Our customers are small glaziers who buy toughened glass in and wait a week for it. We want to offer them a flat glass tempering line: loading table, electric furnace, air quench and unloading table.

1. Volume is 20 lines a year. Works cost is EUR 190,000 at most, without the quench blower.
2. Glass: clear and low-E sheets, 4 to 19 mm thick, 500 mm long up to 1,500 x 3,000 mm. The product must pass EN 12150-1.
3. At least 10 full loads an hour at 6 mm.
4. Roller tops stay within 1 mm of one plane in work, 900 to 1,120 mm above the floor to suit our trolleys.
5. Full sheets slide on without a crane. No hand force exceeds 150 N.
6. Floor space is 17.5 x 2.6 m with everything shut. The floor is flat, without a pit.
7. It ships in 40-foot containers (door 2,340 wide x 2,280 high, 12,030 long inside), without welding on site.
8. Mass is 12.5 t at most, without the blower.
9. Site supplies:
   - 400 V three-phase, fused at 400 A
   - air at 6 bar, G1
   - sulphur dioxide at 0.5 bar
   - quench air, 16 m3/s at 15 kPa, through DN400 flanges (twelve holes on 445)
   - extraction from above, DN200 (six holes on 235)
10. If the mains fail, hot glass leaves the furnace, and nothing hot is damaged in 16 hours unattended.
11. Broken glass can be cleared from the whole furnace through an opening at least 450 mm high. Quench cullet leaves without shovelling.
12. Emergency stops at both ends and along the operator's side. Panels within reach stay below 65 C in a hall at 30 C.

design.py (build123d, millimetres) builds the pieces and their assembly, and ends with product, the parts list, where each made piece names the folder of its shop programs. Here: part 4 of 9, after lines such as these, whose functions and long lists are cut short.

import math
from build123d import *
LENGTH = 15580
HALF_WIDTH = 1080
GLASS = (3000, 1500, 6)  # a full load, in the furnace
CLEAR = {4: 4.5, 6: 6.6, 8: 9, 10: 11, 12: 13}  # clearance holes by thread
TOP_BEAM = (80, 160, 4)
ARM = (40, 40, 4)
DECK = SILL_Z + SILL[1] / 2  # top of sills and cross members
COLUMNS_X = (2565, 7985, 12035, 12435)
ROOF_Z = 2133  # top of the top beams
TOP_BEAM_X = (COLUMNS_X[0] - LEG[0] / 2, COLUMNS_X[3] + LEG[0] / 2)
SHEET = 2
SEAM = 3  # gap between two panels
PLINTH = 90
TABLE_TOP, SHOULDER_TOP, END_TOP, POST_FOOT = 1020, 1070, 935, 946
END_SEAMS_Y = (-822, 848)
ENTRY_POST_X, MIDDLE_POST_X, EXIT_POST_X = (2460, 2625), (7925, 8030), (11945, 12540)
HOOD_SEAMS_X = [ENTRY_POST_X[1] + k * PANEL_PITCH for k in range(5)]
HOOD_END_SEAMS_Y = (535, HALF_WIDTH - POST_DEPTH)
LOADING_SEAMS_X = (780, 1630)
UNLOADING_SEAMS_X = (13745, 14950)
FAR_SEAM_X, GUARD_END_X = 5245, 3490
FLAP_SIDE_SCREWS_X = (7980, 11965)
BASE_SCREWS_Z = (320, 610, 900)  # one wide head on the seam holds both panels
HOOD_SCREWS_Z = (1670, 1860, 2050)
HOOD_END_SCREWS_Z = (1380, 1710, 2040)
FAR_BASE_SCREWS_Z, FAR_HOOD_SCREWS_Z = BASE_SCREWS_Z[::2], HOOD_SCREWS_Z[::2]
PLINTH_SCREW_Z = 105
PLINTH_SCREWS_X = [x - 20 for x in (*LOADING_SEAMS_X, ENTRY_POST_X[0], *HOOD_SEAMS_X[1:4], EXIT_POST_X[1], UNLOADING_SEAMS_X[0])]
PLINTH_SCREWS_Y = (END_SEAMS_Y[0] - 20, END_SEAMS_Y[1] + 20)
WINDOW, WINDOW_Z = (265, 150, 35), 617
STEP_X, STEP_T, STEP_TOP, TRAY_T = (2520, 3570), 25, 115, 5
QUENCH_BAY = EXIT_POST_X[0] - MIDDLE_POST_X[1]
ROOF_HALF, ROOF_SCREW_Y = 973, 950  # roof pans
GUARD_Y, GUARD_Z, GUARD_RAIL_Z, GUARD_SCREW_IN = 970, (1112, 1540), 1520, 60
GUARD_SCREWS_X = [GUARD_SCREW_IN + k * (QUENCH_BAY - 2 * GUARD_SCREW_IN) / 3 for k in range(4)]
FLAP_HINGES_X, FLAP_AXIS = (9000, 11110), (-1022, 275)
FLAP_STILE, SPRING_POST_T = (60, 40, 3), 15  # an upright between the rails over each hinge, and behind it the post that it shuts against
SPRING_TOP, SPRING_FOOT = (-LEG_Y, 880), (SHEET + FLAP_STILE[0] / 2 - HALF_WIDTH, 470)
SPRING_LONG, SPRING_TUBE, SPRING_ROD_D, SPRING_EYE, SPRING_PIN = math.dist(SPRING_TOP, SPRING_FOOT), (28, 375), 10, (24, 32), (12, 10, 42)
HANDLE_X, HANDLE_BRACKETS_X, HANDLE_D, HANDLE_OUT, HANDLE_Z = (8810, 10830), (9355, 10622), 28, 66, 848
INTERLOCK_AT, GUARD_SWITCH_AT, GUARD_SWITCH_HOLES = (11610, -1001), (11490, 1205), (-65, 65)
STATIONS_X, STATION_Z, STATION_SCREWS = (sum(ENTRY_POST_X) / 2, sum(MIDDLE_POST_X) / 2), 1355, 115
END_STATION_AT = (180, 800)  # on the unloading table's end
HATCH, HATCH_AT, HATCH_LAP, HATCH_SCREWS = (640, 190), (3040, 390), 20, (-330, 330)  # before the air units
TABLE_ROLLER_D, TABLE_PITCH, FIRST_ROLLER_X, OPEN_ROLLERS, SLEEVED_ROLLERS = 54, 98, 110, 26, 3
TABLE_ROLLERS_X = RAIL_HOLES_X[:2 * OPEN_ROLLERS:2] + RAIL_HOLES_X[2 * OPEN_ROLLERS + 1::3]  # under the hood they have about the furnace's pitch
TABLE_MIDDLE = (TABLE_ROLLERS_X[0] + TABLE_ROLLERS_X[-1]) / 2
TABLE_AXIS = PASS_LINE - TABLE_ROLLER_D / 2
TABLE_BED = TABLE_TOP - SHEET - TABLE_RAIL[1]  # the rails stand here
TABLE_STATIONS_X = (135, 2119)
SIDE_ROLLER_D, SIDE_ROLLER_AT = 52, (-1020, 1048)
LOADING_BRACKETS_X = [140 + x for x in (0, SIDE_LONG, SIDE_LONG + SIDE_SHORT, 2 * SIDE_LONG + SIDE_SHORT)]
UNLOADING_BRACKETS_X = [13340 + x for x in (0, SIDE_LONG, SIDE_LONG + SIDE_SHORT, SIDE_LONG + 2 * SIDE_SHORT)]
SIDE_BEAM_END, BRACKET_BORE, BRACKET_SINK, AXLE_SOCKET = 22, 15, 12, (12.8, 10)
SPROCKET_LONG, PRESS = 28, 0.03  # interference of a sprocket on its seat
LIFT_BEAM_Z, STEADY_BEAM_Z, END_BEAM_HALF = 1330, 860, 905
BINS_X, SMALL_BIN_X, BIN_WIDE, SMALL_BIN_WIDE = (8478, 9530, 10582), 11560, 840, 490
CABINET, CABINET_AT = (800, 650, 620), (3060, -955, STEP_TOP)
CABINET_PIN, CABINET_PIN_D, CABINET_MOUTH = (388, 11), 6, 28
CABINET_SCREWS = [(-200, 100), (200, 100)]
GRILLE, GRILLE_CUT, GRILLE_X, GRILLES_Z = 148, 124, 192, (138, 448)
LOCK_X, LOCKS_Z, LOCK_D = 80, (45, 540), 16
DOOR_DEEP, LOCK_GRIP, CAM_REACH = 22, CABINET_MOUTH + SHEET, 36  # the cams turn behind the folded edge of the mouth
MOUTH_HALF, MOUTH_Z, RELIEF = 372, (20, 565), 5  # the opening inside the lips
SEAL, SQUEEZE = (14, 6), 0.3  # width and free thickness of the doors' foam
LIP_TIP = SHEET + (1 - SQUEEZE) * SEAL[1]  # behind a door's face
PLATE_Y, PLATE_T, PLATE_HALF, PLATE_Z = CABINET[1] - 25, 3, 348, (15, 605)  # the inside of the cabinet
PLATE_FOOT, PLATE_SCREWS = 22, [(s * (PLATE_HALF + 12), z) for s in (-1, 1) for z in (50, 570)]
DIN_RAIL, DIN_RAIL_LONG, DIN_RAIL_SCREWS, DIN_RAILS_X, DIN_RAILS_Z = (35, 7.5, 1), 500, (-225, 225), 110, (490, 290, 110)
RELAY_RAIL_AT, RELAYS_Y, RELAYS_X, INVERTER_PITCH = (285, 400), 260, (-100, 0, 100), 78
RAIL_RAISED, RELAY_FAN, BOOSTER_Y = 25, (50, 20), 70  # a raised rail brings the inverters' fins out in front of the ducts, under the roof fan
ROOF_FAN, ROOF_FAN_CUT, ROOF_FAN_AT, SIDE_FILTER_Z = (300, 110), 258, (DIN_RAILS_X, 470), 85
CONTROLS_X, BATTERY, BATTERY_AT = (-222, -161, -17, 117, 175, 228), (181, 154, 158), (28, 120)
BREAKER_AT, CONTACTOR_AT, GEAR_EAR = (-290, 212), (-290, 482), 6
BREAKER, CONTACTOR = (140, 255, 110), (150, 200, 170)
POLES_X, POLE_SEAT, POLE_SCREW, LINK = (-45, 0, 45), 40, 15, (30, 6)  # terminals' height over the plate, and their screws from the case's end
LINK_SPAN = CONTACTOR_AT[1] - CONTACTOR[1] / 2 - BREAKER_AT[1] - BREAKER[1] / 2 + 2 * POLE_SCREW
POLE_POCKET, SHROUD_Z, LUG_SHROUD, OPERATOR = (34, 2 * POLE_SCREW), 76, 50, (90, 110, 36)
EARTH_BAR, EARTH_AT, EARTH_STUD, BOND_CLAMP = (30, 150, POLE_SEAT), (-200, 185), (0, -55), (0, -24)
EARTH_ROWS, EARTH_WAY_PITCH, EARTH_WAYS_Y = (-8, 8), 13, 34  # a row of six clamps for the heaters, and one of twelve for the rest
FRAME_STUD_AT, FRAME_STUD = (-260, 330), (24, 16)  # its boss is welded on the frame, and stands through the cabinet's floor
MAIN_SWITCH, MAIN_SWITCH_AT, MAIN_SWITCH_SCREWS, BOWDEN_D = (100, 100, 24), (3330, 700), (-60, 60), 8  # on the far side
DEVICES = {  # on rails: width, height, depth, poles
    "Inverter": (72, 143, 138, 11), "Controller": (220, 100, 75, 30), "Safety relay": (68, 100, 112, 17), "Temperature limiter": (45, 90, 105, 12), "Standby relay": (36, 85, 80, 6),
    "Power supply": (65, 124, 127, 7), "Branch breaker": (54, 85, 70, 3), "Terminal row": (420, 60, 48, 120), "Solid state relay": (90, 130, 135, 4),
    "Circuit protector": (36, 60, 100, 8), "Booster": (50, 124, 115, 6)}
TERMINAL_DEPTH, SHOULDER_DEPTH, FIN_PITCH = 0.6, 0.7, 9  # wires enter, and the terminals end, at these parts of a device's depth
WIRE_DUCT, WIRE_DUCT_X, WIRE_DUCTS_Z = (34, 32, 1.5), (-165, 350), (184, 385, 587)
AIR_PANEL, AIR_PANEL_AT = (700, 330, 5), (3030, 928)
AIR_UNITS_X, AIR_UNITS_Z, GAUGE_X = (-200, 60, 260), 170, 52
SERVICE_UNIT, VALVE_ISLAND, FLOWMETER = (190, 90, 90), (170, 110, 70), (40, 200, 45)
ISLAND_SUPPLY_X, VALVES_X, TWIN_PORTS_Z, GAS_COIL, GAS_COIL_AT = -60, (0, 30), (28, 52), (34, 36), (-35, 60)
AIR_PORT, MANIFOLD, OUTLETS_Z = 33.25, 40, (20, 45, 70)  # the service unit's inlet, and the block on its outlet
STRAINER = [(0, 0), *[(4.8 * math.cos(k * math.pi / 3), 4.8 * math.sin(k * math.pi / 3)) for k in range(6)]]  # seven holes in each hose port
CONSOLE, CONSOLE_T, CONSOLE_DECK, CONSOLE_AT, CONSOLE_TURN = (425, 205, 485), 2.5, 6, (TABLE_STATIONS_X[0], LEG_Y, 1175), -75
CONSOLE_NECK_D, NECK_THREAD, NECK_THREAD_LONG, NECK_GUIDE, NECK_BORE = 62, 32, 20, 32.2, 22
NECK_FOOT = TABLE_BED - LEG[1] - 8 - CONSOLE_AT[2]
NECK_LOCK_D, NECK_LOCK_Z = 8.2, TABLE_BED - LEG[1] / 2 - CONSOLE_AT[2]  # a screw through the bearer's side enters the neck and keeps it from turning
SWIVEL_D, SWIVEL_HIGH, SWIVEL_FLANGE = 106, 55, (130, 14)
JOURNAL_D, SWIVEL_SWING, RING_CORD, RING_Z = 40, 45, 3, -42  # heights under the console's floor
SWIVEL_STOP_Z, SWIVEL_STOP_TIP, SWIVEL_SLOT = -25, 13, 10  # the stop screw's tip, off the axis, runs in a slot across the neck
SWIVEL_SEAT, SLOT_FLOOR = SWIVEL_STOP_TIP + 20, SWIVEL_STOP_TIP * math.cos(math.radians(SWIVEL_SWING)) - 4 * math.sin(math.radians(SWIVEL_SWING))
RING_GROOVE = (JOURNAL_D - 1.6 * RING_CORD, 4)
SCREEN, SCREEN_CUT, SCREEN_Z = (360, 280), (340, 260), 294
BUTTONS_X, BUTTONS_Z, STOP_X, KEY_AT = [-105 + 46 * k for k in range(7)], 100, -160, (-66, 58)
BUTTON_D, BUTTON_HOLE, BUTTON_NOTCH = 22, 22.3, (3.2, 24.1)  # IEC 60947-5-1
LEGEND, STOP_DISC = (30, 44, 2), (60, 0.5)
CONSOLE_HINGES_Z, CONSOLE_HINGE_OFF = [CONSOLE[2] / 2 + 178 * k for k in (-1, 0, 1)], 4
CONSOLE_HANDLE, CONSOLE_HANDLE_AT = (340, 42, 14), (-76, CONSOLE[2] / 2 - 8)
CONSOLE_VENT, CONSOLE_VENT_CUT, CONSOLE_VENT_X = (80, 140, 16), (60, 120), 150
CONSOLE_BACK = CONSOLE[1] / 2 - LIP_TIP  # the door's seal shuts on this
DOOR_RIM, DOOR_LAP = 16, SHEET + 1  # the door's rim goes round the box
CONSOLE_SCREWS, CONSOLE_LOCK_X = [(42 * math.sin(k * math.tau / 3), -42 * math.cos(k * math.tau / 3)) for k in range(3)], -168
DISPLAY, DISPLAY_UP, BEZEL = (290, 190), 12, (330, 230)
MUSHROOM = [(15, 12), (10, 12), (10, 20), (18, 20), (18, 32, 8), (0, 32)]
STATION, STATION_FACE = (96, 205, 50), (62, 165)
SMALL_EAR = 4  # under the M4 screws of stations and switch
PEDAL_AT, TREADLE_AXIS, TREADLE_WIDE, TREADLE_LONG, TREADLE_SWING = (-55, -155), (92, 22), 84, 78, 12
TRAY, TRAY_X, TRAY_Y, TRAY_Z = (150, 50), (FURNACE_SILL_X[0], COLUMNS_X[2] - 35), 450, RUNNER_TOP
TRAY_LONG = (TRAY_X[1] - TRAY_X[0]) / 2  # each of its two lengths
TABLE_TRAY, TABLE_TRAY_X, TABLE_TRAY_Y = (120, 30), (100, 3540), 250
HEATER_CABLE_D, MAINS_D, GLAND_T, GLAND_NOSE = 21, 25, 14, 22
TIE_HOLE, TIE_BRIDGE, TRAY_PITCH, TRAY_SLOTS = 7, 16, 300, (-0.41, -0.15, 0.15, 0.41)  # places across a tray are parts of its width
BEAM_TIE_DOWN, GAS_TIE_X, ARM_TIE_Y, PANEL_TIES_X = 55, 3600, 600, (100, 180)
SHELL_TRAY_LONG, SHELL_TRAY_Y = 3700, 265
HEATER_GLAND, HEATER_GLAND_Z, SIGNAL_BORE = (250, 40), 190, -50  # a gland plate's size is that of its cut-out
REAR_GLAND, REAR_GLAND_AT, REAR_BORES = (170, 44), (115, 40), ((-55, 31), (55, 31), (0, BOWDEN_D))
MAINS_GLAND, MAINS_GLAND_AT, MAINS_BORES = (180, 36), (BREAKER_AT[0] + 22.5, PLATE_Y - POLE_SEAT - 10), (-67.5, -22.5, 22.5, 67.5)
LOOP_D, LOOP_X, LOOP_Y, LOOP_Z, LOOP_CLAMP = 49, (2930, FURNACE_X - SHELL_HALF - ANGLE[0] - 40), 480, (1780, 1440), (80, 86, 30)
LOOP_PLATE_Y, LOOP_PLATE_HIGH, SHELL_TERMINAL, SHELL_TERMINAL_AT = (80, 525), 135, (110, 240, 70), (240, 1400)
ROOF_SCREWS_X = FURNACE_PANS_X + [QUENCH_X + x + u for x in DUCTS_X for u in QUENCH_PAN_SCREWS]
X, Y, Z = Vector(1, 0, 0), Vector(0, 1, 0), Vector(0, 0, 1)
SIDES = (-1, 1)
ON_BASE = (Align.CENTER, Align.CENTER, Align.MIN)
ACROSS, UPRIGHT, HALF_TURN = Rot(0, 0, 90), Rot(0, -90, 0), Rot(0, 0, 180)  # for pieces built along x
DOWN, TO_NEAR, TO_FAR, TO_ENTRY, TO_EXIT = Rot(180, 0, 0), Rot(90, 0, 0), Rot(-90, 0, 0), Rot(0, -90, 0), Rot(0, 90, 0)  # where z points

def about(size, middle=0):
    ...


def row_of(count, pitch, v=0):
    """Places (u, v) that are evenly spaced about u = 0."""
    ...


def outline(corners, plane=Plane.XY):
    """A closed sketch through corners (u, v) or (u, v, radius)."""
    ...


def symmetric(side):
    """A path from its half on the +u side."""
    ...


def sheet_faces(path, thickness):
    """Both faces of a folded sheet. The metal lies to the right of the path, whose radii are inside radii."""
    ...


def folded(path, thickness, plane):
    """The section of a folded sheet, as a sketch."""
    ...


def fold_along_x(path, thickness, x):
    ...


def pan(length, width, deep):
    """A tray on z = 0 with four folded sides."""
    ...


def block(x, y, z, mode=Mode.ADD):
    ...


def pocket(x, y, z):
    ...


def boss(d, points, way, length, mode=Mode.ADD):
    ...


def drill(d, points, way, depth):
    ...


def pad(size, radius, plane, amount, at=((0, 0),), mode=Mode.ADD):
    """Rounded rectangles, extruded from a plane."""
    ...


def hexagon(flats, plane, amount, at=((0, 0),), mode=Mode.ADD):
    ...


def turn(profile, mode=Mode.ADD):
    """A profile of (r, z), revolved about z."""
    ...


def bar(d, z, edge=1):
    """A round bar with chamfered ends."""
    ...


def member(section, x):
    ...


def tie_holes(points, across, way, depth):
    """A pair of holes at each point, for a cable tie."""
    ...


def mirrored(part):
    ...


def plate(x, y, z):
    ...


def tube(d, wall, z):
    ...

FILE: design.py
# ======== Cabinet: x across it, y from the doors' face inward, z from its floor


def make_cabinet_shell():
    """Back and sides. Their front edges, like those of floor and roof, are folded to a lip that the doors' seals meet."""
    half, deep, high = CABINET[0] / 2, *CABINET[1:]
    side = [(half, deep, 2), (half, CABINET_MOUTH, 2), (MOUTH_HALF + SHEET, CABINET_MOUTH, 2), (MOUTH_HALF + SHEET, LIP_TIP)]
    with BuildPart() as piece:
        extrude(folded(symmetric(side), SHEET, Plane.XY.offset(SHEET)), amount=high - 2 * SHEET, dir=Z)
        for z in ((0, MOUTH_Z[0]), (MOUTH_Z[1], high)):
            pocket(about(2 * (MOUTH_HALF + RELIEF)), (0, LOCK_GRIP), z)
        pad(HEATER_GLAND, 4, Plane.YZ.offset(-half), 2 * half, [(RELAYS_Y, HEATER_GLAND_Z)], Mode.SUBTRACT)
        pad((GRILLE_CUT, GRILLE_CUT), 1, Plane.YZ.offset(-half), 2 * half, [(RELAYS_Y, SIDE_FILTER_Z)], Mode.SUBTRACT)
        pad(REAR_GLAND, 4, Plane.XZ.offset(-deep), SHEET, [REAR_GLAND_AT], Mode.SUBTRACT)
        drill(CLEAR[6], [(x, deep, z) for x, z in PLATE_SCREWS], -Y, SHEET)
    return piece.part


def cabinet_deck(lip):
    """Floor or roof, with its outer face on z = 0; an ear at each front corner takes a hinge pin."""
    half, deep, fold = CABINET[0] / 2, CABINET[1], LOCK_GRIP + RELIEF
    extrude(outline([(-half, 0, 2), (half, 0, 2), (half, deep, 4), (-half, deep, 4)]), amount=SHEET)
    pocket(about(2 * (MOUTH_HALF + RELIEF + SHEET)), (0, fold), (0, SHEET))
    fold_along_x([(fold, 0), (CABINET_MOUTH, 0, 2), (CABINET_MOUTH, lip - SHEET, 2), (LIP_TIP, lip - SHEET)], SHEET, about(2 * (MOUTH_HALF + RELIEF)))
    drill(CABINET_PIN_D, [(s * CABINET_PIN[0], CABINET_PIN[1], 0) for s in SIDES], Z, SHEET)


def make_cabinet_roof():
    with BuildPart() as piece:
        cabinet_deck(CABINET[2] - MOUTH_Z[1])
        pad((ROOF_FAN_CUT, ROOF_FAN_CUT), 2, Plane.XY, SHEET, [(-ROOF_FAN_AT[0], ROOF_FAN_AT[1])], Mode.SUBTRACT)
    return piece.part


def make_cabinet_floor():
    with BuildPart() as piece:
        cabinet_deck(MOUTH_Z[0])
        drill(CLEAR[8], [(x, y, 0) for x, y in CABINET_SCREWS], Z, SHEET)
        pad(MAINS_GLAND, 4, Plane.XY, SHEET, [MAINS_GLAND_AT], Mode.SUBTRACT)
        drill(FRAME_STUD[0] + 8, [(*FRAME_STUD_AT, 0)], Z, SHEET)
    return piece.part


def make_right_cabinet_door():
    low, high = SHEET + 0.3, CABINET[2] - SHEET - 0.3
    with BuildPart() as piece:
        fold_along_x([(DOOR_DEEP, low), (0, low, 2), (0, high, 2), (DOOR_DEEP, high)], SHEET, (SEAM / 2, CABINET[0] / 2))
        drill(CABINET_PIN_D + 0.2, [(*CABINET_PIN, 0)], Z, CABINET[2])
        pad((GRILLE_CUT, GRILLE_CUT), 1, Plane.XZ, -SHEET, [(GRILLE_X, z) for z in GRILLES_Z], Mode.SUBTRACT)
    return piece.part


def make_left_cabinet_door():
    with BuildPart() as piece:
        add(mirrored(make_right_cabinet_door()))
        pad((LOCK_D, LOCK_D), 3, Plane.XZ, -SHEET, [(-LOCK_X, z) for z in LOCKS_Z], Mode.SUBTRACT)
    return piece.part


def make_cabinet_hinge_pin():
    with BuildPart() as piece:
        bar(CABINET_PIN_D + PRESS, (0, CABINET[2] + 1), 0.3)
        boss(10, [(0, 0, CABINET[2])], Z, 2)
    return piece.part


def door_seal(stile):
    """Runs from the doors' meeting edge round the lip; stile is its width along that edge."""
    high, middle = MOUTH_Z[1] - MOUTH_Z[0] + SHEET, sum(MOUTH_Z) / 2
    inner, outer = about(SEAL[0], MOUTH_HALF + SHEET / 2)
    with BuildPart() as piece:
        block((SEAM / 2, outer), (SHEET, SHEET + SEAL[1]), about(high + SEAL[0], middle))
        pocket((SEAM / 2 + stile, inner), (SHEET, SHEET + SEAL[1]), about(high - SEAL[0], middle))
    return piece.part


def make_left_door_seal():
    return mirrored(door_seal(SEAL[0]))


def make_right_door_seal():
    return door_seal(0)


def make_earth_tab():
    with BuildPart() as piece:
        boss(10, [(0, 0, 0)], Z, 2)
        block(about(6.3), about(0.8), (2, 11))  # tab DIN 46244
    return piece.part


def make_door_tongue():
    """On the right door, behind the left one's seal, so that the locks hold both."""
    low, high = MOUTH_Z[0] + SEAL[0] / 2, MOUTH_Z[1] - SEAL[0] / 2
    with BuildPart() as piece:
        extrude(folded([(34, SHEET), (14, SHEET, 2), (2, LIP_TIP, 2), (-18, LIP_TIP)], SHEET, Plane.XY.offset(low)), amount=high - low, dir=Z)
    return piece.part


def make_door_lock():
    with BuildPart() as piece:
        pad((28, 40), 4, Plane.XY, 7)
        pad((LOCK_D - 0.1, LOCK_D - 0.1), 3, Plane.XY, -LOCK_GRIP)
        block(about(LOCK_D + 1), about(6), (-SHEET - 3, -SHEET - 0.05))  # catches
        drill(13, [(0, 0, 7)], -Z, 6)
        drill(8.1, [(0, 0, 7)], -Z, LOCK_GRIP + 7)
    return piece.part


def make_lock_cam():
    back = -LOCK_GRIP - 0.05
    with BuildPart() as piece:
        turn([(0, back), (4, back), (4, 2.5), (2.5, 2.5), (2.5, 6.5), (0, 6.5)])
        block(about(2), about(7.5), (2.5, 6.5))  # double-bit key
        pad((CAM_REACH + 10, 18), 6, Plane.XY.offset(back), -4, [(CAM_REACH / 2 - 5, 0)])
        for s in SIDES:  # ramps draw the door onto its seal
            extrude(outline([(s * 3, back), (s * 10, back), (s * 10, back - 3)], Plane.YZ.offset(10)), amount=CAM_REACH, dir=X, mode=Mode.SUBTRACT)
    return piece.part


def grille(deep):
    with BuildPart() as piece:
        pad((GRILLE, GRILLE), 6, Plane.XY, 7)
        pad((112, 6), 1, Plane.XY.offset(7), -5, [(0, 11 * k) for k in range(-5, 6)], Mode.SUBTRACT)
        pad((GRILLE_CUT - 0.2, GRILLE_CUT - 0.2), 2, Plane.XY, -deep)
        block(about(GRILLE_CUT + 1), about(20), (-SHEET - 3, -SHEET - 0.05))  # catches
        drill(115, [(0, 0, 2)], -Z, deep + 2)
    return piece.part


def make_outlet_filter():
    return grille(22)


def make_filter_fan():
    with BuildPart() as piece:
        add(grille(65))
        boss(50, [(0, 0, -65)], Z, 38)
        with Locations((0, 0, -62)), PolarLocations(0, 2, 45, 180):
            Box(122, 8, 6)
    return piece.part


def make_inlet_filter():
    return grille(22)


def make_roof_fan():
    """Snaps into the roof, whose outer face lies on z = 0."""
    wide, high = ROOF_FAN
    with BuildPart() as piece:
        pad((wide, wide), 16, Plane.XY, high)
        pad((ROOF_FAN_CUT - 0.2, ROOF_FAN_CUT - 0.2), 3, Plane.XY, -8)
        block(about(ROOF_FAN_CUT + 1), about(20), (-SHEET - 3, -SHEET - 0.05))  # catches
        for x, y in ((wide, wide - 50), (wide - 50, wide)):
            pocket(about(x), about(y), (20, high - 20))
        drill(190, [(0, 0, -8)], Z, 28)
        boss(92, [(0, 0, high - 20)], -Z, 60)  # motor
        with Locations((0, 0, high / 2)), PolarLocations(75, 7):
            Box(70, 3, 56)  # blades
    return piece.part


def make_mounting_plate():
    """Fitted out on the bench, swung in through the mouth, and screwed to the cabinet's back by its folded feet."""
    back = CABINET[1] - SHEET
    side = [(PLATE_HALF, PLATE_Y, PLATE_T), (PLATE_HALF, back - PLATE_T, PLATE_T), (PLATE_HALF + PLATE_FOOT, back - PLATE_T)]
    holes = [(x, z + v) for (x, z), size in ((BREAKER_AT, BREAKER), (CONTACTOR_AT, CONTACTOR), (EARTH_AT, EARTH_BAR)) for v in ear_holes(size)]
    holes += [(DIN_RAILS_X + x, z) for x in DIN_RAIL_SCREWS for z in DIN_RAILS_Z]
    with BuildPart() as piece:
        extrude(folded(symmetric(side)[::-1], PLATE_T, Plane.XY.offset(PLATE_Z[0])), amount=PLATE_Z[1] - PLATE_Z[0], dir=Z)
        drill(6, [(x, PLATE_Y, z) for x, z in holes], Y, PLATE_T)
        drill(6, [(x, back, z) for x, z in PLATE_SCREWS], -Y, PLATE_T)
        pad((REAR_GLAND[0] + 10, 2 * REAR_GLAND_AT[1] + 60), 8, Plane.XZ.offset(-PLATE_Y), -PLATE_T, [(REAR_GLAND_AT[0], 0)], Mode.SUBTRACT)
    return piece.part


def top_hat_rail(deep):
    """EN 60715, 35 wide; its flanges' front lies on z = 0."""
    wide, _, wall = DIN_RAIL
    side = [(12.5, wall - deep), (12.5, 0), (wide / 2, 0), (wide / 2, -wall), (12.5 + wall, -wall), (12.5 + wall, -deep)]
    with BuildPart() as piece:
        extrude(outline(symmetric(side), Plane.YZ), amount=DIN_RAIL_LONG / 2, both=True)
        drill(CLEAR[6], [(x, 0, -deep) for x in DIN_RAIL_SCREWS], Z, wall)
    return piece.part


def make_din_rail():
    return top_hat_rail(DIN_RAIL[1])


def make_raised_rail():
    return top_hat_rail(DIN_RAIL[1] + RAIL_RAISED)

def rail_device(name, recesses=(), keys=(), sink=0):
    """Clips on a rail whose front lies on z = 0; terminals lie on the shoulders above and below its face.

    recesses and keys: size and places of what is sunk into the face or stands on it. sink: depth of the heat sink at its back.
    """
    wide, high, deep, poles = DEVICES[name]
    with BuildPart() as piece:
        block(about(wide), about(high), (-4, SHOULDER_DEPTH * deep))
        block(about(wide), about(high - 36), (0, deep))
        pocket(about(wide), about(DIN_RAIL[0] + 0.1), (-DIN_RAIL[2] - 0.05, 0))
        pocket(about(wide), about(DIN_RAIL[0] - 1.6), (-4, 0))
        if sink:
            pad((FIN_PITCH - 2.5, sink), 1, Plane.XZ.offset(-high / 2), high, [(x, 5 + sink / 2) for x, _ in row_of(wide // FIN_PITCH, FIN_PITCH)], Mode.SUBTRACT)
        for size, places in recesses:
            pad(size, 0.4, Plane.XY.offset(deep), -2, places, Mode.SUBTRACT)
        for size, places in keys:
            pad(size, 1, Plane.XY.offset(deep), 3, places)
        drill(min(7, 0.6 * wide / poles), [(*place, SHOULDER_DEPTH * deep) for y in about(high - 18) for place in row_of(poles, wide / poles, y)], -Z, 6)
    return piece.part


def make_inverter():
    return rail_device("Inverter", [((50, 20), [(0, 34)])], [((13, 10), row_of(3, 18, 10) + row_of(3, 18, -6))], sink=40)  # display and keypad


def make_controller():
    return rail_device("Controller", [((1, 70), row_of(4, 44)), ((3, 3), row_of(20, 11, 22)), ((16, 14), [(-88, -10)])])  # five modules, their lamps, and a service port


def make_safety_relay():
    return rail_device("Safety relay", [((3, 3), row_of(3, 6, 20))])


def make_standby_relay():
    return rail_device("Standby relay", [((12, 20), [(0, 0)])])


def make_temperature_limiter():
    return rail_device("Temperature limiter", [((34, 18), [(0, 12)])], [((8, 8), row_of(3, 12, -12))])


def make_power_supply():
    return rail_device("Power supply", [((3, 50), row_of(7, 8))])


def make_branch_breaker():
    return rail_device("Branch breaker", keys=[((50, 9), [(0, 6)])])


def make_terminal_row():
    return rail_device("Terminal row", [((4, 12), row_of(14, 30))])


def make_circuit_protector():
    return rail_device("Circuit protector", [((2, 3), row_of(8, 4, -8))])  # a lamp and reset key for each channel


def make_booster():
    return rail_device("Booster", [((3, 50), row_of(5, 8))])


def make_solid_state_relay():
    """With three fuse carriers on its face, and a fan under its heat sink."""
    wide, thick = RELAY_FAN
    under = Plane((0, -DEVICES["Solid state relay"][1] / 2, 32), x_dir=X, z_dir=-Y)
    with BuildPart() as piece:
        add(rail_device("Solid state relay", keys=[((22, 24), row_of(3, 28, 31))], sink=55))
        pad((wide + 34, wide), 4, under, thick)
        drill(wide - 4, [under.origin], -Y, thick)
        boss(24, [under.origin], -Y, thick)
    return piece.part


def ear_holes(size):
    return about(size[1] + 20)


def eared_case(size):
    """A case that is screwed to a plate on z = 0 by an ear above and below."""
    pad(size[:2], 4, Plane.XY, size[2])
    pad((30, size[1] + 40), 4, Plane.XY, GEAR_EAR)
    drill(CLEAR[6], [(0, y, 0) for y in ear_holes(size)], Z, GEAR_EAR)


def three_pole_case(size, ends):
    """With three bolted terminals at each of these ends, each in a pocket that is grooved for a shroud."""
    wide, long = POLE_POCKET
    pockets = [(x, s * size[1] / 2) for x in POLES_X for s in ends]
    eared_case(size)
    pad((wide, 2 * long), 2, Plane.XY.offset(POLE_SEAT), size[2], pockets, Mode.SUBTRACT)
    pad((wide + 1.6, 2 * long), 2, Plane.XY.offset(SHROUD_Z), SHEET + 0.05, pockets, Mode.SUBTRACT)
    drill(8, [(*hole, POLE_SEAT) for hole in pole_screws(size, ends)], -Z, 18)


def shroud(length, ends):
    """Keeps fingers from bare copper. The tongues at these ends snap into the poles' pockets."""
    wide, long = POLE_POCKET
    with BuildPart() as piece:
        extrude(folded(symmetric([(BREAKER[0] / 2, SHROUD_Z + SHEET, 2), (BREAKER[0] / 2, 1)]), SHEET, Plane.XZ), amount=length / 2 - 0.2, both=True)
        pad((wide + 1.4, long + 4), 2, Plane.XY.offset(SHROUD_Z), SHEET, [(x, s * (length + long - 5) / 2) for x in POLES_X for s in ends])
    return piece.part


def make_link_shroud():
    return shroud(LINK_SPAN - 2 * POLE_SCREW, SIDES)


def make_lug_shroud():
    return shroud(LUG_SHROUD, [1])


def pole_screws(size, ends):
    return [(x, s * (size[1] / 2 - POLE_SCREW)) for x in POLES_X for s in ends]


def lug_studs(places):
    """Studs M8 on the poles' seat, each with its nut over the room for a cable lug."""
    boss(8, [(*place, 0) for place in places], Z, POLE_SEAT + 16)
    hexagon(13, Plane.XY.offset(POLE_SEAT + 5), 7, places)


def make_earth_bar():
    with BuildPart() as piece:
        eared_case(EARTH_BAR)
        lug_studs([EARTH_STUD])
        for x, d, ways in zip(EARTH_ROWS, (6, 4), (6, 12)):
            drill(d, [(x, EARTH_WAYS_Y + y, POLE_SEAT) for y, _ in row_of(ways, 6 * EARTH_WAY_PITCH / ways)], -Z, 16)
        pad((20, 20), 2, Plane.XY.offset(POLE_SEAT), 6, [BOND_CLAMP])
    return piece.part


def make_earth_stud():
    """With its nut over the room for a cable lug."""
    d, high = FRAME_STUD
    with BuildPart() as piece:
        turn([(0, 0), (d / 2, 0), (d / 2, high), (5, high), (5, high + 18), (0, high + 18)])
        hexagon(16, Plane.XY.offset(high + 5), 8)
    return piece.part


def make_main_breaker():
    with BuildPart() as piece:
        three_pole_case(BREAKER, SIDES)
        lug_studs(pole_screws(BREAKER, [-1]))
        pad(OPERATOR[:2], 6, Plane.XY.offset(BREAKER[2]), OPERATOR[2])  # the cable's slider, over the toggle
    return piece.part


def make_main_switch_base():
    with BuildPart() as piece:
        pad(MAIN_SWITCH[:2], 8, Plane.XY, MAIN_SWITCH[2])
        pad((2 * MAIN_SWITCH_SCREWS[1] + 20, 40), 4, Plane.XY, SMALL_EAR)
        drill(20.1, [(0, 0, 6)], Z, MAIN_SWITCH[2])
        drill(30.2, [(0, 0, 6)], Z, 6.1)
        drill(CLEAR[4], [(x, 0, 0) for x in MAIN_SWITCH_SCREWS], Z, SMALL_EAR)
    return piece.part


def make_main_switch_handle():
    face = MAIN_SWITCH[2] + 0.1
    with BuildPart() as piece:
        turn([(0, 6.05), (15, 6.05), (15, 12.05), (10, 12.05), (10, face), (34, face), (34, face + 10, 3), (0, face + 10)])
        pad((20, 115), 8, Plane.XY.offset(face + 4), 26, [(0, -22)])
        drill(8, [(-10, y, face + 20) for y in (0, 16)], X, 20)  # for padlocks
    return piece.part


def make_heater_contactor():
    with BuildPart() as piece:
        three_pole_case(CONTACTOR, [-1])
        drill(5, [(14 * k, CONTACTOR[1] / 2 - 16 + 9 * s, CONTACTOR[2]) for k in range(-4, 5) for s in SIDES], -Z, 16)  # distribution lugs, six ways a pole
    return piece.part


def make_pole_link():
    with BuildPart() as piece:
        block(about(LINK[0]), about(LINK_SPAN + 26), (0, LINK[1]))
        drill(CLEAR[8], [(0, y, 0) for y in about(LINK_SPAN)], Z, LINK[1])
    return piece.part


def make_wiring_duct():
    """Three ducts and the one that links them. Their lids are left off"""
    wide, deep, wall = WIRE_DUCT
    with BuildPart() as piece:
        for less, mode in ((0, Mode.ADD), (wall, Mode.SUBTRACT)):
            half = wide / 2 - less
            block(about(2 * half, WIRE_DUCT_X[0]), (WIRE_DUCTS_Z[0] - 70, WIRE_DUCTS_Z[-1] + half), (less, deep), mode)
            for z in WIRE_DUCTS_Z:
                block(WIRE_DUCT_X, about(2 * half, z), (less, deep), mode)
        for z in WIRE_DUCTS_Z:
            pocket((WIRE_DUCT_X[0], WIRE_DUCT_X[0] + 45), about(90, z), (wall, deep))  # fingers are broken out at the junctions
        with Locations(*[(x, 0, 6) for x in range(WIRE_DUCT_X[0] + 60, WIRE_DUCT_X[1] - 10, 20)]):
            Box(6, 2 * CABINET[2], deep, align=ON_BASE, mode=Mode.SUBTRACT)
    return piece.part


def gland_plate(size, bores):
    """Snaps into a cut-out whose outer face lies on z = 0. bores: place and diameter of each cable."""
    with BuildPart() as piece:
        pad([side + 12 for side in size], 8, Plane.XY, 4)
        pad([side - 0.2 for side in size], 4, Plane.XY.offset(GLAND_T / 2), -GLAND_T)
        block(about(size[0] + 1), about(20), (-SHEET - 3, -SHEET - 0.05))  # catches
        for x, d in bores:
            drill(d, [(x, 0, GLAND_T / 2)], -Z, GLAND_T)
    return piece.part


def make_left_heater_gland():
    return gland_plate(HEATER_GLAND, [*((x, HEATER_CABLE_D) for x in RELAYS_X), (SIGNAL_BORE, 12)])


def make_right_heater_gland():
    return gland_plate(HEATER_GLAND, [(x, HEATER_CABLE_D) for x in RELAYS_X])


def make_rear_gland():
    return gland_plate(REAR_GLAND, REAR_BORES)


def make_mains_gland():
    return gland_plate(MAINS_GLAND, [(x, MAINS_D) for x in MAINS_BORES])


def make_battery():
    with BuildPart() as piece:
        pad(BATTERY[:2], 5, Plane.XY, BATTERY[2])
        boss(14, [(x, 55, BATTERY[2]) for x in about(140)], Z, 8)
    return piece.part


def make_battery_tray():
    with BuildPart() as piece:
        pan(BATTERY[0] + 4 * SHEET, BATTERY[1] + 4 * SHEET, 30)
    return piece.part


def make_air_panel():
    wide, high, thick = AIR_PANEL
    with BuildPart() as piece:
        block(about(wide), (0, high), (-thick, 0))
        for x, size in zip(AIR_UNITS_X, (SERVICE_UNIT, VALVE_ISLAND, FLOWMETER)):
            drill(6, [(x, AIR_UNITS_Z + v, 0) for v in ear_holes(size)], -Z, thick)
        tie_holes([(x, high - 60, 0) for x in PANEL_TIES_X], X, -Z, thick)
    return piece.part


def make_air_service_unit():
    wide, high, deep = SERVICE_UNIT
    with BuildPart() as piece:
        eared_case(SERVICE_UNIT)
        boss(64, [(GAUGE_X, -high / 2, deep / 2)], -Y, 105)  # filter bowl
        boss(50, [(x, high / 2, deep / 2) for x in (-GAUGE_X, GAUGE_X)], Y, 65)  # dump valve and regulator
        boss(50, [(GAUGE_X, 0, deep)], Z, 20)  # gauge
        block((wide / 2 - 4, wide / 2 + MANIFOLD), about(high), (0, deep))
        drill(AIR_PORT, [(-wide / 2, 0, deep / 2)], X, wide + MANIFOLD - 5)  # G1 port
        drill(16, [(wide / 2 + MANIFOLD / 2, 0, OUTLETS_Z[0])], Z, OUTLETS_Z[-1] - OUTLETS_Z[0])
        drill(14, [(wide / 2 + MANIFOLD / 2, 0, z) for z in OUTLETS_Z], Y, high / 2 - 10)
        drill(4, [(wide / 2 + MANIFOLD / 2 + u, 0, z + v) for z in OUTLETS_Z for u, v in STRAINER], Y, high / 2)
    return piece.part


def make_valve_island():
    """Supply plate, a valve for each castor table and the bus node. Each valve's one outlet has a twin fitting, for both of its cylinders."""
    top = VALVE_ISLAND[1] / 2
    with BuildPart() as piece:
        eared_case(VALVE_ISLAND)
        pad((24, 100), 2, Plane.XY.offset(VALVE_ISLAND[2]), 25, [(x, 0) for x in VALVES_X])
        drill(5, [(ISLAND_SUPPLY_X, top, TWIN_PORTS_Z[1]), *[(x, top, z) for x in VALVES_X for z in TWIN_PORTS_Z]], -Y, 18)  # push-in 10
        drill(7, [(x, top - 18, TWIN_PORTS_Z[0] - 4) for x in VALVES_X], Z, TWIN_PORTS_Z[1] - TWIN_PORTS_Z[0] + 8)
    return piece.part


def make_gas_flowmeter():
    with BuildPart() as piece:
        eared_case(FLOWMETER)
        boss(24, [(0, -70, FLOWMETER[2])], Z, 22)
        pad(GAS_COIL, 4, Plane.XY.offset(10), 30, [GAS_COIL_AT])  # solenoid
    return piece.part


# ======== Cable ways


def cable_tray(size, length):
    """A channel with rows of slots across its floor, for ties."""
    wide, high = size
    with BuildPart() as piece:
        fold_along_x([(wide / 2, high), (wide / 2, 0, 3), (-wide / 2, 0, 3), (-wide / 2, high)], SHEET, about(length))
        count = int(length / 2 // TRAY_PITCH)
        pad((16, 5), 2, Plane.XY, SHEET, [(k * TRAY_PITCH, v * wide) for k in range(-count, count + 1) for v in TRAY_SLOTS], Mode.SUBTRACT)
    return piece.part


def make_cable_tray():
    """Two lengths, with a coupler plate on each side of the joint."""
    wide, high = TRAY
    length = cable_tray(TRAY, TRAY_LONG - 1)
    with BuildPart() as piece:
        with Locations(*row_of(2, TRAY_LONG)):
            add(length)
        for s in SIDES:
            block(about(200), (s * wide / 2, s * (wide / 2 + SHEET)), (8, high - 2))
    return piece.part


def make_table_tray():
    return cable_tray(TABLE_TRAY, TABLE_TRAY_X[1] - TABLE_TRAY_X[0])


def make_shell_tray():
    return cable_tray(TABLE_TRAY, SHELL_TRAY_LONG)


def make_tray_post():
    return member(ARM, (0, TRAY_Z - DECK))


def make_loop_hanger():
    """Reaches from the end beam to the loop's fixed clamp."""
    start, end = TOP_BEAM_X[0] + TOP_BEAM[0], LOOP_X[0] + 45
    with BuildPart() as piece:
        extrude(outline([(start, ROOF_Z - 140), (end - 110, LOOP_Z[0] - 25, 10), (end, LOOP_Z[0] - 25, 10), (end, LOOP_Z[0] + 35, 10), (start, ROOF_Z - 30)], Plane.XZ), amount=TRAY_T)
    return piece.part


def make_loop_plate():
    """Stands on the entry lift beam, and carries the loop's moving clamp and the shell terminal."""
    y, z = SHELL_TERMINAL_AT
    with BuildPart() as piece:
        block((0, TRAY_T), LOOP_PLATE_Y, (0, LOOP_PLATE_HIGH))
        drill(6, [(0, y + v, z - LIFT_BEAM_Z) for v in ear_holes(SHELL_TERMINAL)], X, TRAY_T)
    return piece.part


def make_loop_clamp():
    """Its weld plate looks along +x."""
    long, wide, thick = LOOP_CLAMP
    with BuildPart() as piece:
        Box(long, wide, thick)
        Hole(LOOP_D / 2)
        hexagon(10, Plane.YZ.offset(-long / 2), -4, [(y, 0) for y in about(wide - 20)])
    return piece.part


def make_shell_terminal():
    with BuildPart() as piece:
        eared_case(SHELL_TERMINAL)
        pad((90, 34), 2, Plane.XY.offset(SHELL_TERMINAL[2]), 12, [(0, 42 * k) for k in range(-2, 3)])  # two valves and three input modules
    return piece.part


# ======== Console, stations, pedal. The console's front looks to -y; its floor lies on z = 0.


def plain_console_neck():
    """Screws into the table's bearer; the console's floor lies on z = 0."""
    bed, journal, (root, wide) = TABLE_BED - CONSOLE_AT[2], JOURNAL_D / 2 - 0.04, RING_GROOVE
    low, high = about(wide, RING_Z)
    with BuildPart() as neck:
        turn([(NECK_BORE / 2, NECK_FOOT), (NECK_THREAD / 2 - 1, NECK_FOOT), (NECK_THREAD / 2, NECK_FOOT + 1), (NECK_THREAD / 2, bed), (CONSOLE_NECK_D / 2, bed),
              (CONSOLE_NECK_D / 2, -SWIVEL_HIGH), (journal, -SWIVEL_HIGH), (journal, low), (root / 2, low), (root / 2, high), (journal, high),
              (journal, -4), (journal - 2, -2), (NECK_BORE / 2, -2)])
    return neck.part


def make_console_neck():
    with BuildPart() as piece:
        add(plain_console_neck())
        pocket(about(JOURNAL_D), (SLOT_FLOOR, JOURNAL_D), about(SWIVEL_SLOT, SWIVEL_STOP_Z))
        drill(NECK_LOCK_D, [(0, 0, NECK_LOCK_Z)], X.rotate(Axis.Z, -CONSOLE_TURN), NECK_THREAD)
    return piece.part


def make_swivel_ring():
    """Squeezed by a fifth, it seals the swivel and keeps the console where it is turned."""
    with BuildPart() as piece:
        Torus((RING_GROOVE[0] + RING_CORD) / 2, RING_CORD / 2)
    return piece.part


def plain_console_swivel():
    rim, thick = SWIVEL_FLANGE
    with BuildPart() as swivel:
        turn([(JOURNAL_D / 2, 0), (JOURNAL_D / 2, 3 - SWIVEL_HIGH), (JOURNAL_D / 2 + 1.2, -SWIVEL_HIGH), (CONSOLE_NECK_D / 2 + 4, -SWIVEL_HIGH), (SWIVEL_D / 2, 15 - SWIVEL_HIGH),
              (SWIVEL_D / 2, -thick), (rim / 2, -thick), (rim / 2, 0)])
    return swivel.part


def make_console_swivel():
    with BuildPart() as piece:
        add(plain_console_swivel())
        drill(6, [(*place, 0) for place in CONSOLE_SCREWS], -Z, 20)
        drill(8, [(0, 0, SWIVEL_STOP_Z)], Y, SWIVEL_D)
        drill(BRACKET_BORE, [(0, SWIVEL_SEAT, SWIVEL_STOP_Z)], Y, SWIVEL_D)
    return piece.part


def make_console_shell():
    half, front = CONSOLE[0] / 2, -CONSOLE[1] / 2
    face, holes = Plane.XZ.offset(-front), [*((x, BUTTONS_Z) for x in (STOP_X, *BUTTONS_X)), KEY_AT]
    with BuildPart() as piece:
        plan = symmetric([(half, front, 5), (half, CONSOLE_BACK)])[::-1]
        extrude(folded(plan, CONSOLE_T, Plane.XY.offset(CONSOLE_DECK)), amount=CONSOLE[2] - 2 * CONSOLE_DECK, dir=Z)
        pad(SCREEN_CUT, 2, face, -CONSOLE_T, [(0, SCREEN_Z)], Mode.SUBTRACT)
        drill(BUTTON_HOLE, [(x, front, z) for x, z in holes], Y, CONSOLE_T)
        pad((BUTTON_NOTCH[0], 6), 0.4, face, -CONSOLE_T, [(x, z + BUTTON_NOTCH[1] - BUTTON_HOLE / 2 - 3) for x, z in holes], Mode.SUBTRACT)
    return piece.part


def console_deck():
    half, front = CONSOLE[0] / 2, -CONSOLE[1] / 2
    extrude(outline([(half, CONSOLE_BACK), (half, front, 7.5), (-half, front, 7.5), (-half, CONSOLE_BACK)]), amount=CONSOLE_DECK, dir=Z)


def make_console_lid():
    with BuildPart() as piece:
        console_deck()
    return piece.part


def make_console_floor():
    with BuildPart() as piece:
        console_deck()
        drill(NECK_BORE + 8, [(0, 0, 0)], Z, CONSOLE_DECK)
        drill(CLEAR[6], [(*place, 0) for place in CONSOLE_SCREWS], Z, CONSOLE_DECK)
        pad(CONSOLE_VENT_CUT, 3, Plane.XY, CONSOLE_DECK, [(CONSOLE_VENT_X, 0)], Mode.SUBTRACT)
    return piece.part


def make_console_vent():
    with BuildPart() as piece:
        pad(CONSOLE_VENT[:2], 6, Plane.XY, CONSOLE_VENT[2])
        pad([side - 0.2 for side in CONSOLE_VENT_CUT], 3, Plane.XY, -CONSOLE_DECK - 5)
        block(about(CONSOLE_VENT_CUT[0] + 1), about(20), (-CONSOLE_DECK - 3, -CONSOLE_DECK - 0.05))  # catches
        pad([side - 4 for side in CONSOLE_VENT_CUT], 2, Plane.XY.offset(CONSOLE_VENT[2] - 3), -30, mode=Mode.SUBTRACT)
        pad((4, CONSOLE_VENT_CUT[1] - 10), 1, Plane.XY.offset(CONSOLE_VENT[2]), -3, row_of(6, 9), Mode.SUBTRACT)
    return piece.part


def make_console_door():
    """Its face lies on z = 0, and its rim points to +z."""
    with BuildPart() as piece:
        pan(CONSOLE[0] + 2 * DOOR_LAP, CONSOLE[2] + 2 * DOOR_LAP, DOOR_RIM)
        pad((LOCK_D, LOCK_D), 3, Plane.XY, SHEET, [(CONSOLE_LOCK_X, 0)], Mode.SUBTRACT)
    return piece.part


def make_console_seal():
    size = [side - SHEET for side in CONSOLE[::2]]
    with BuildPart() as piece:
        pad(size, 2, Plane.XY.offset(SHEET), SEAL[1])
        pad([side - 2 * SEAL[0] for side in size], 2, Plane.XY.offset(SHEET), SEAL[1], mode=Mode.SUBTRACT)
    return piece.part


def make_console_catch():
    side, back = CONSOLE_T - CONSOLE[0] / 2, CONSOLE[1] / 2 - LOCK_GRIP
    return plate((side, side + 20), (back, back + 3), about(60, CONSOLE[2] / 2))


def make_console_hinge_leaf():
    """On the console's side, ahead of the door's rim; the pin stands on the z axis."""
    off = CONSOLE_HINGE_OFF
    with BuildPart() as piece:
        block((-off - DOOR_LAP, 2 - off), (-16, -5), about(36))
        for s in SIDES:
            block((1 - off, 3 - off), (-8, 0), (s * 9, s * 18))
            boss(2 * off - 1, [(0, 0, s * 9)], Z * s, 9)
        Cylinder(2, 36)
    return piece.part


def make_console_hinge_flap():
    off = CONSOLE_HINGE_OFF
    with BuildPart() as piece:
        block((-off, 2 - off), (0, DOOR_RIM - 2 * SHEET), about(17.8))
        Cylinder(off - 0.5, 17.8)
        Hole(2.05)
    return piece.part


def make_console_handle():
    span, out, d = CONSOLE_HANDLE
    radius = (span**2 / 4 + out**2) / (2 * out)
    with BuildPart() as piece:
        with Locations(Pos(out - radius, 0, 0) * TO_NEAR * HALF_TURN):
            Torus(radius, d / 2)
        split(bisect_by=Plane.YZ)
    return piece.part


def make_touch_panel():
    with BuildPart() as piece:
        pad(SCREEN, 5, Plane.XY, 6)
        pad([side - 0.2 for side in SCREEN_CUT], 2, Plane.XY, -70)
        pad(BEZEL, 3, Plane.XY.offset(6), -1, [(0, DISPLAY_UP + 5)], Mode.SUBTRACT)
        pad([side + 3 for side in DISPLAY], 1, Plane.XY.offset(6), -3, [(0, DISPLAY_UP)], Mode.SUBTRACT)
        block(about(SCREEN_CUT[0] + 1), about(120), (-CONSOLE_T - 4, -CONSOLE_T - 0.05))  # spring catches
    return piece.part


def make_touch_screen():
    with BuildPart() as piece:
        pad(DISPLAY, 1, Plane.XY.offset(3), 2, [(0, DISPLAY_UP)])
    return piece.part


def button_barrel(head):
    """A one-piece button."""
    turn([(0, -40), (BUTTON_D / 2 - 1, -40), (BUTTON_D / 2 - 1, -12), (BUTTON_D / 2, -12), (BUTTON_D / 2, 0), (head[0][0], 0), *head])
    block(about(BUTTON_NOTCH[0] - 0.4), (0, BUTTON_D / 2 + 1.5), (-CONSOLE_T, 0))
    block(about(BUTTON_HOLE + 0.8), about(3), (-CONSOLE_T - 3, -CONSOLE_T - 0.05))


def make_push_button():
    with BuildPart() as piece:
        button_barrel([(14.5, 12, 2), (11.5, 12), (11.5, 15, 2), (0, 15)])
        pad(LEGEND[:2], 2, Plane.XY, LEGEND[2], [(0, LEGEND[1] / 2 - 10)])  # label holder
    return piece.part


def make_stop_button():
    with BuildPart() as piece:
        button_barrel(MUSHROOM)
    return piece.part


def make_stop_disc():
    return tube(STOP_DISC[0], STOP_DISC[0] / 2 - MUSHROOM[0][0] - 0.2, (0, STOP_DISC[1]))


def make_key_switch():
    with BuildPart() as piece:
        button_barrel([(14, 8, 2), (0, 8)])
        block(about(2.5), about(8), (8, 14))
        pad((22, 18), 6, Plane.YZ.offset(-1.25), 2.5, [(0, 21)])
    return piece.part


def make_button_station():
    with BuildPart() as piece:
        pad(STATION[:2], 6, Plane.XY, STATION[2])
        chamfer(piece.edges().group_by(Axis.Z)[-1], 4)
        pad((STATION[0] - 10, 2 * STATION_SCREWS + 20), 4, Plane.XY, SMALL_EAR)
        pad(STATION_FACE, 3, Plane.XY.offset(STATION[2]), -2, mode=Mode.SUBTRACT)
        drill(CLEAR[4], [(0, s * STATION_SCREWS, 0) for s in SIDES], Z, SMALL_EAR)
    return piece.part


def make_station_keypad():
    with BuildPart() as piece:
        pad(STATION_FACE, 3, Plane.XY, -2)
        boss(30, [(0, s * 55, 0) for s in SIDES], Z, 10)  # raise and lower
    return piece.part


def make_station_stop_button():
    with BuildPart() as piece:
        turn([(0, 0), (10, 0), (10, 8), (15, 8), (15, 18, 6), (0, 18)])
    return piece.part


def make_pedal_guard():
    """The foot goes in from -x."""
    with BuildPart() as piece:
        hood = [(-66, 10), (-70, 118, 25), (70, 118, 25), (66, 10)]
        fold_along_x(hood, 3, (0, 105))
        extrude(outline([(0, 10), (12, 10), (0, 90)], Plane.XZ), amount=80, both=True, mode=Mode.SUBTRACT)
        extrude(outline(sheet_faces(hood, 3)[0], Plane.YZ.offset(102)), amount=3, dir=X)
        extrude(outline([(-64, 10), (-64, 72, 15), (64, 72, 15), (64, 10)], Plane.YZ.offset(105)), amount=40, dir=X)
    return piece.part


def make_pedal_base():
    x, z = TREADLE_AXIS
    with BuildPart() as piece:
        pad((222, 136), 10, Plane.XY, 10, [(111, 0)])
        pad((75, 110), 10, Plane.XY, 55, [(182.5, 0)])
        pad((16, 8), 2, Plane.XY, z + 8, [(x, y) for y in about(TREADLE_WIDE + 8.4)])
        boss(6, [(x, -TREADLE_WIDE / 2 - 1, z)], Y, TREADLE_WIDE + 2)
        boss(14, [(x - TREADLE_LONG + 15, 0, 10)], Z, z - 10)  # stop
    return piece.part


def make_pedal_treadle():
    """Lies level when it is trodden down."""
    with BuildPart() as piece:
        boss(14, [(0, -TREADLE_WIDE / 2, 0)], Y, TREADLE_WIDE)
        pad((TREADLE_LONG, TREADLE_WIDE), 6, Plane.XY, 5, [(-TREADLE_LONG / 2, 0)])
        pad((3, TREADLE_WIDE - 14), 1, Plane.XY, 6.5, [(x - TREADLE_LONG / 2, 0) for x, _ in row_of(5, 12)])
        drill(6.2, [(0, -TREADLE_WIDE / 2, 0)], Y, TREADLE_WIDE)
    return piece.part


def make_glass_sheet():
    return plate(about(GLASS[0]), about(GLASS[1]), (0, GLASS[2]))


# ======== Screws and nuts


def screw(d, length, head, key):
    """head: the profile from the bearing face's rim to the top."""
    with BuildPart() as piece:
        turn([(0, -length), (d / 2, -length), (d / 2, 0), *head, (0, head[-1][1])])
        hexagon(key, Plane.XY.offset(head[-1][1]), -0.55 * head[-1][1], mode=Mode.SUBTRACT)
    return piece.part


def cap_screw(d, length):
    head, key = {4: (7, 3), 6: (10, 5), 8: (13, 6), 10: (16, 8)}[d]  # ISO 4762
    return screw(d, length, [(head / 2, 0), (head / 2, d)], key)


def make_panel_screw():
    return screw(6, 12, [(10, 0), (10, 1.2), (5, 2.8)], 4)


def make_screw_m4x8():
    return cap_screw(4, 8)


def make_screw_m6x12():
    return cap_screw(6, 12)


def make_screw_m6x20():
    return cap_screw(6, 20)


def make_screw_m8x20():
    return cap_screw(8, 20)


def make_screw_m8x50():
    return cap_screw(8, 50)


def make_screw_m8x70():
    return cap_screw(8, 70)


def make_screw_m8x90():
    return cap_screw(8, 90)


def make_screw_m10x25():
    return cap_screw(10, 25)


def make_idler_nut():
    with BuildPart() as piece:
        hexagon(18, Plane.XY, 10.8)
        drill(12, [(0, 0, 0)], Z, 10.8)
    return piece.part


# ======== Places


def near(x):
    return Pos(x, -HALF_WIDTH, 0)


def far(x):
    return Pos(x, HALF_WIDTH, 0) * HALF_TURN


def front(x, y):
    return Pos(x, y, 0) * HALF_TURN * ACROSS


def rear(x, y):
    return Pos(x, y, 0) * ACROSS


def on_face(face, x, z, inset=0):
    """A piece that stands out of a panel, door or plate."""
    return face * Pos(x, inset, z) * TO_NEAR


def seam_screws(seams, heights):
    return [on_face(seam, 0, z) for seam in seams for z in heights]


def both_tables(places):
    return [*places, *[LENGTH - x for x in places]]


def side_rollers(pitch):
    spans = [span for row in (LOADING_BRACKETS_X, UNLOADING_BRACKETS_X) for span in zip(row, row[1:])]
    return [Pos((a + b) / 2, *SIDE_ROLLER_AT) * TO_EXIT for a, b in spans if b - a == pitch]


BOTH_WAYS, TO_SIDES = (Rot(0, 0, 0), HALF_TURN), (TO_NEAR, TO_FAR)
NEAR_BASE_SEAMS = [near(x) for x in (*LOADING_SEAMS_X, ENTRY_POST_X[0], *HOOD_SEAMS_X[1:4], FLAP_SIDE_SCREWS_X[0], EXIT_POST_X[1], *UNLOADING_SEAMS_X)]
FLAP_STOP = near(FLAP_SIDE_SCREWS_X[1])
END_BASE_SEAMS = [face(x, y) for face, x in ((front, 0), (rear, LENGTH)) for y in END_SEAMS_Y]
FAR_BASE_SEAMS = [far(x) for x in (ENTRY_POST_X[0], FAR_SEAM_X, MIDDLE_POST_X[1], *EXIT_POST_X)]
NEAR_HOOD_SEAMS = [near(x) for x in (*HOOD_SEAMS_X, MIDDLE_POST_X[1], EXIT_POST_X[0])]
FAR_HOOD_SEAMS = [far(x) for x in (*HOOD_SEAMS_X[::2], MIDDLE_POST_X[1], EXIT_POST_X[0])]
END_HOOD_SEAMS = [front(ENTRY_POST_X[0], s * y) for y in HOOD_END_SEAMS_Y for s in SIDES] + [rear(EXIT_POST_X[1], s * HOOD_END_SEAMS_Y[1]) for s in SIDES]
GUARDS = [Pos(MIDDLE_POST_X[1], -GUARD_Y, 0), Pos(EXIT_POST_X[0], GUARD_Y, 0) * HALF_TURN]
BASE_SCREWS = [*seam_screws([*NEAR_BASE_SEAMS, FLAP_STOP, *END_BASE_SEAMS], BASE_SCREWS_Z), *seam_screws(FAR_BASE_SEAMS, FAR_BASE_SCREWS_Z),
               *[on_face(face, 0, PLINTH_SCREW_Z, PLINTH) for face in [*map(near, PLINTH_SCREWS_X), *[front(0, y) for y in PLINTH_SCREWS_Y]]]]
HOOD_SCREWS = [*seam_screws(NEAR_HOOD_SEAMS, HOOD_SCREWS_Z), *seam_screws(FAR_HOOD_SEAMS, FAR_HOOD_SCREWS_Z), *seam_screws(END_HOOD_SEAMS, HOOD_END_SCREWS_Z)]
GUARD_SCREWS = [on_face(guard, x, GUARD_RAIL_Z) for guard in GUARDS for x in GUARD_SCREWS_X]
ROOF_SCREWS = [Pos(x, s * ROOF_SCREW_Y, ROOF_Z + SHEET) for x in ROOF_SCREWS_X for s in SIDES]
FLAP_X = MIDDLE_POST_X[1] + QUENCH_BAY / 2
HANDLE_LINE = Pos(0, -HALF_WIDTH - HANDLE_OUT, HANDLE_Z)
STILE_FACES_X = [x + FLAP_STILE[1] / 2 for x in FLAP_HINGES_X]
GAS_SPRINGS = [Plane((x + SPRING_EYE[1] / 2 + 0.1, *SPRING_TOP), X, Vector(0, *SPRING_FOOT) - Vector(0, *SPRING_TOP)).location for x in STILE_FACES_X]
END_WINDOWS = [on_face(face(x, sum(END_SEAMS_Y) / 2), 0, WINDOW_Z, SHEET) for face, x in ((front, 0), (rear, LENGTH))]
GUARD_SWITCH = on_face(Pos(0, -GUARD_Y, 0), *GUARD_SWITCH_AT)
STATIONS = [on_face(near(x), 0, STATION_Z) for x in STATIONS_X] + [on_face(rear(LENGTH, -HALF_WIDTH), *END_STATION_AT)]
ON_HATCH = on_face(far(HATCH_AT[0]), 0, HATCH_AT[1])
BINS = [(x, BIN_WIDE) for x in BINS_X] + [(SMALL_BIN_X, SMALL_BIN_WIDE)]

TABLES = (Pos(0, 0, 0), Pos(LENGTH, 0, 0) * HALF_TURN)

TABLES_X, LEGS_X = both_tables([TABLE_MIDDLE]), both_tables(TABLE_STATIONS_X)
BED_TIES_X = (COLUMNS_X[0], COLUMNS_X[3])
PLAIN_ROLLERS, HOT_ROLLERS = [[Pos(x, 0, TABLE_AXIS) * TO_FAR for x in both_tables(row)] for row in (TABLE_ROLLERS_X[:-SLEEVED_ROLLERS], TABLE_ROLLERS_X[-SLEEVED_ROLLERS:])]
SIDE_BRACKETS = [Pos(x, SIDE_ROLLER_AT[0], TABLE_TOP) for x in LOADING_BRACKETS_X + UNLOADING_BRACKETS_X]
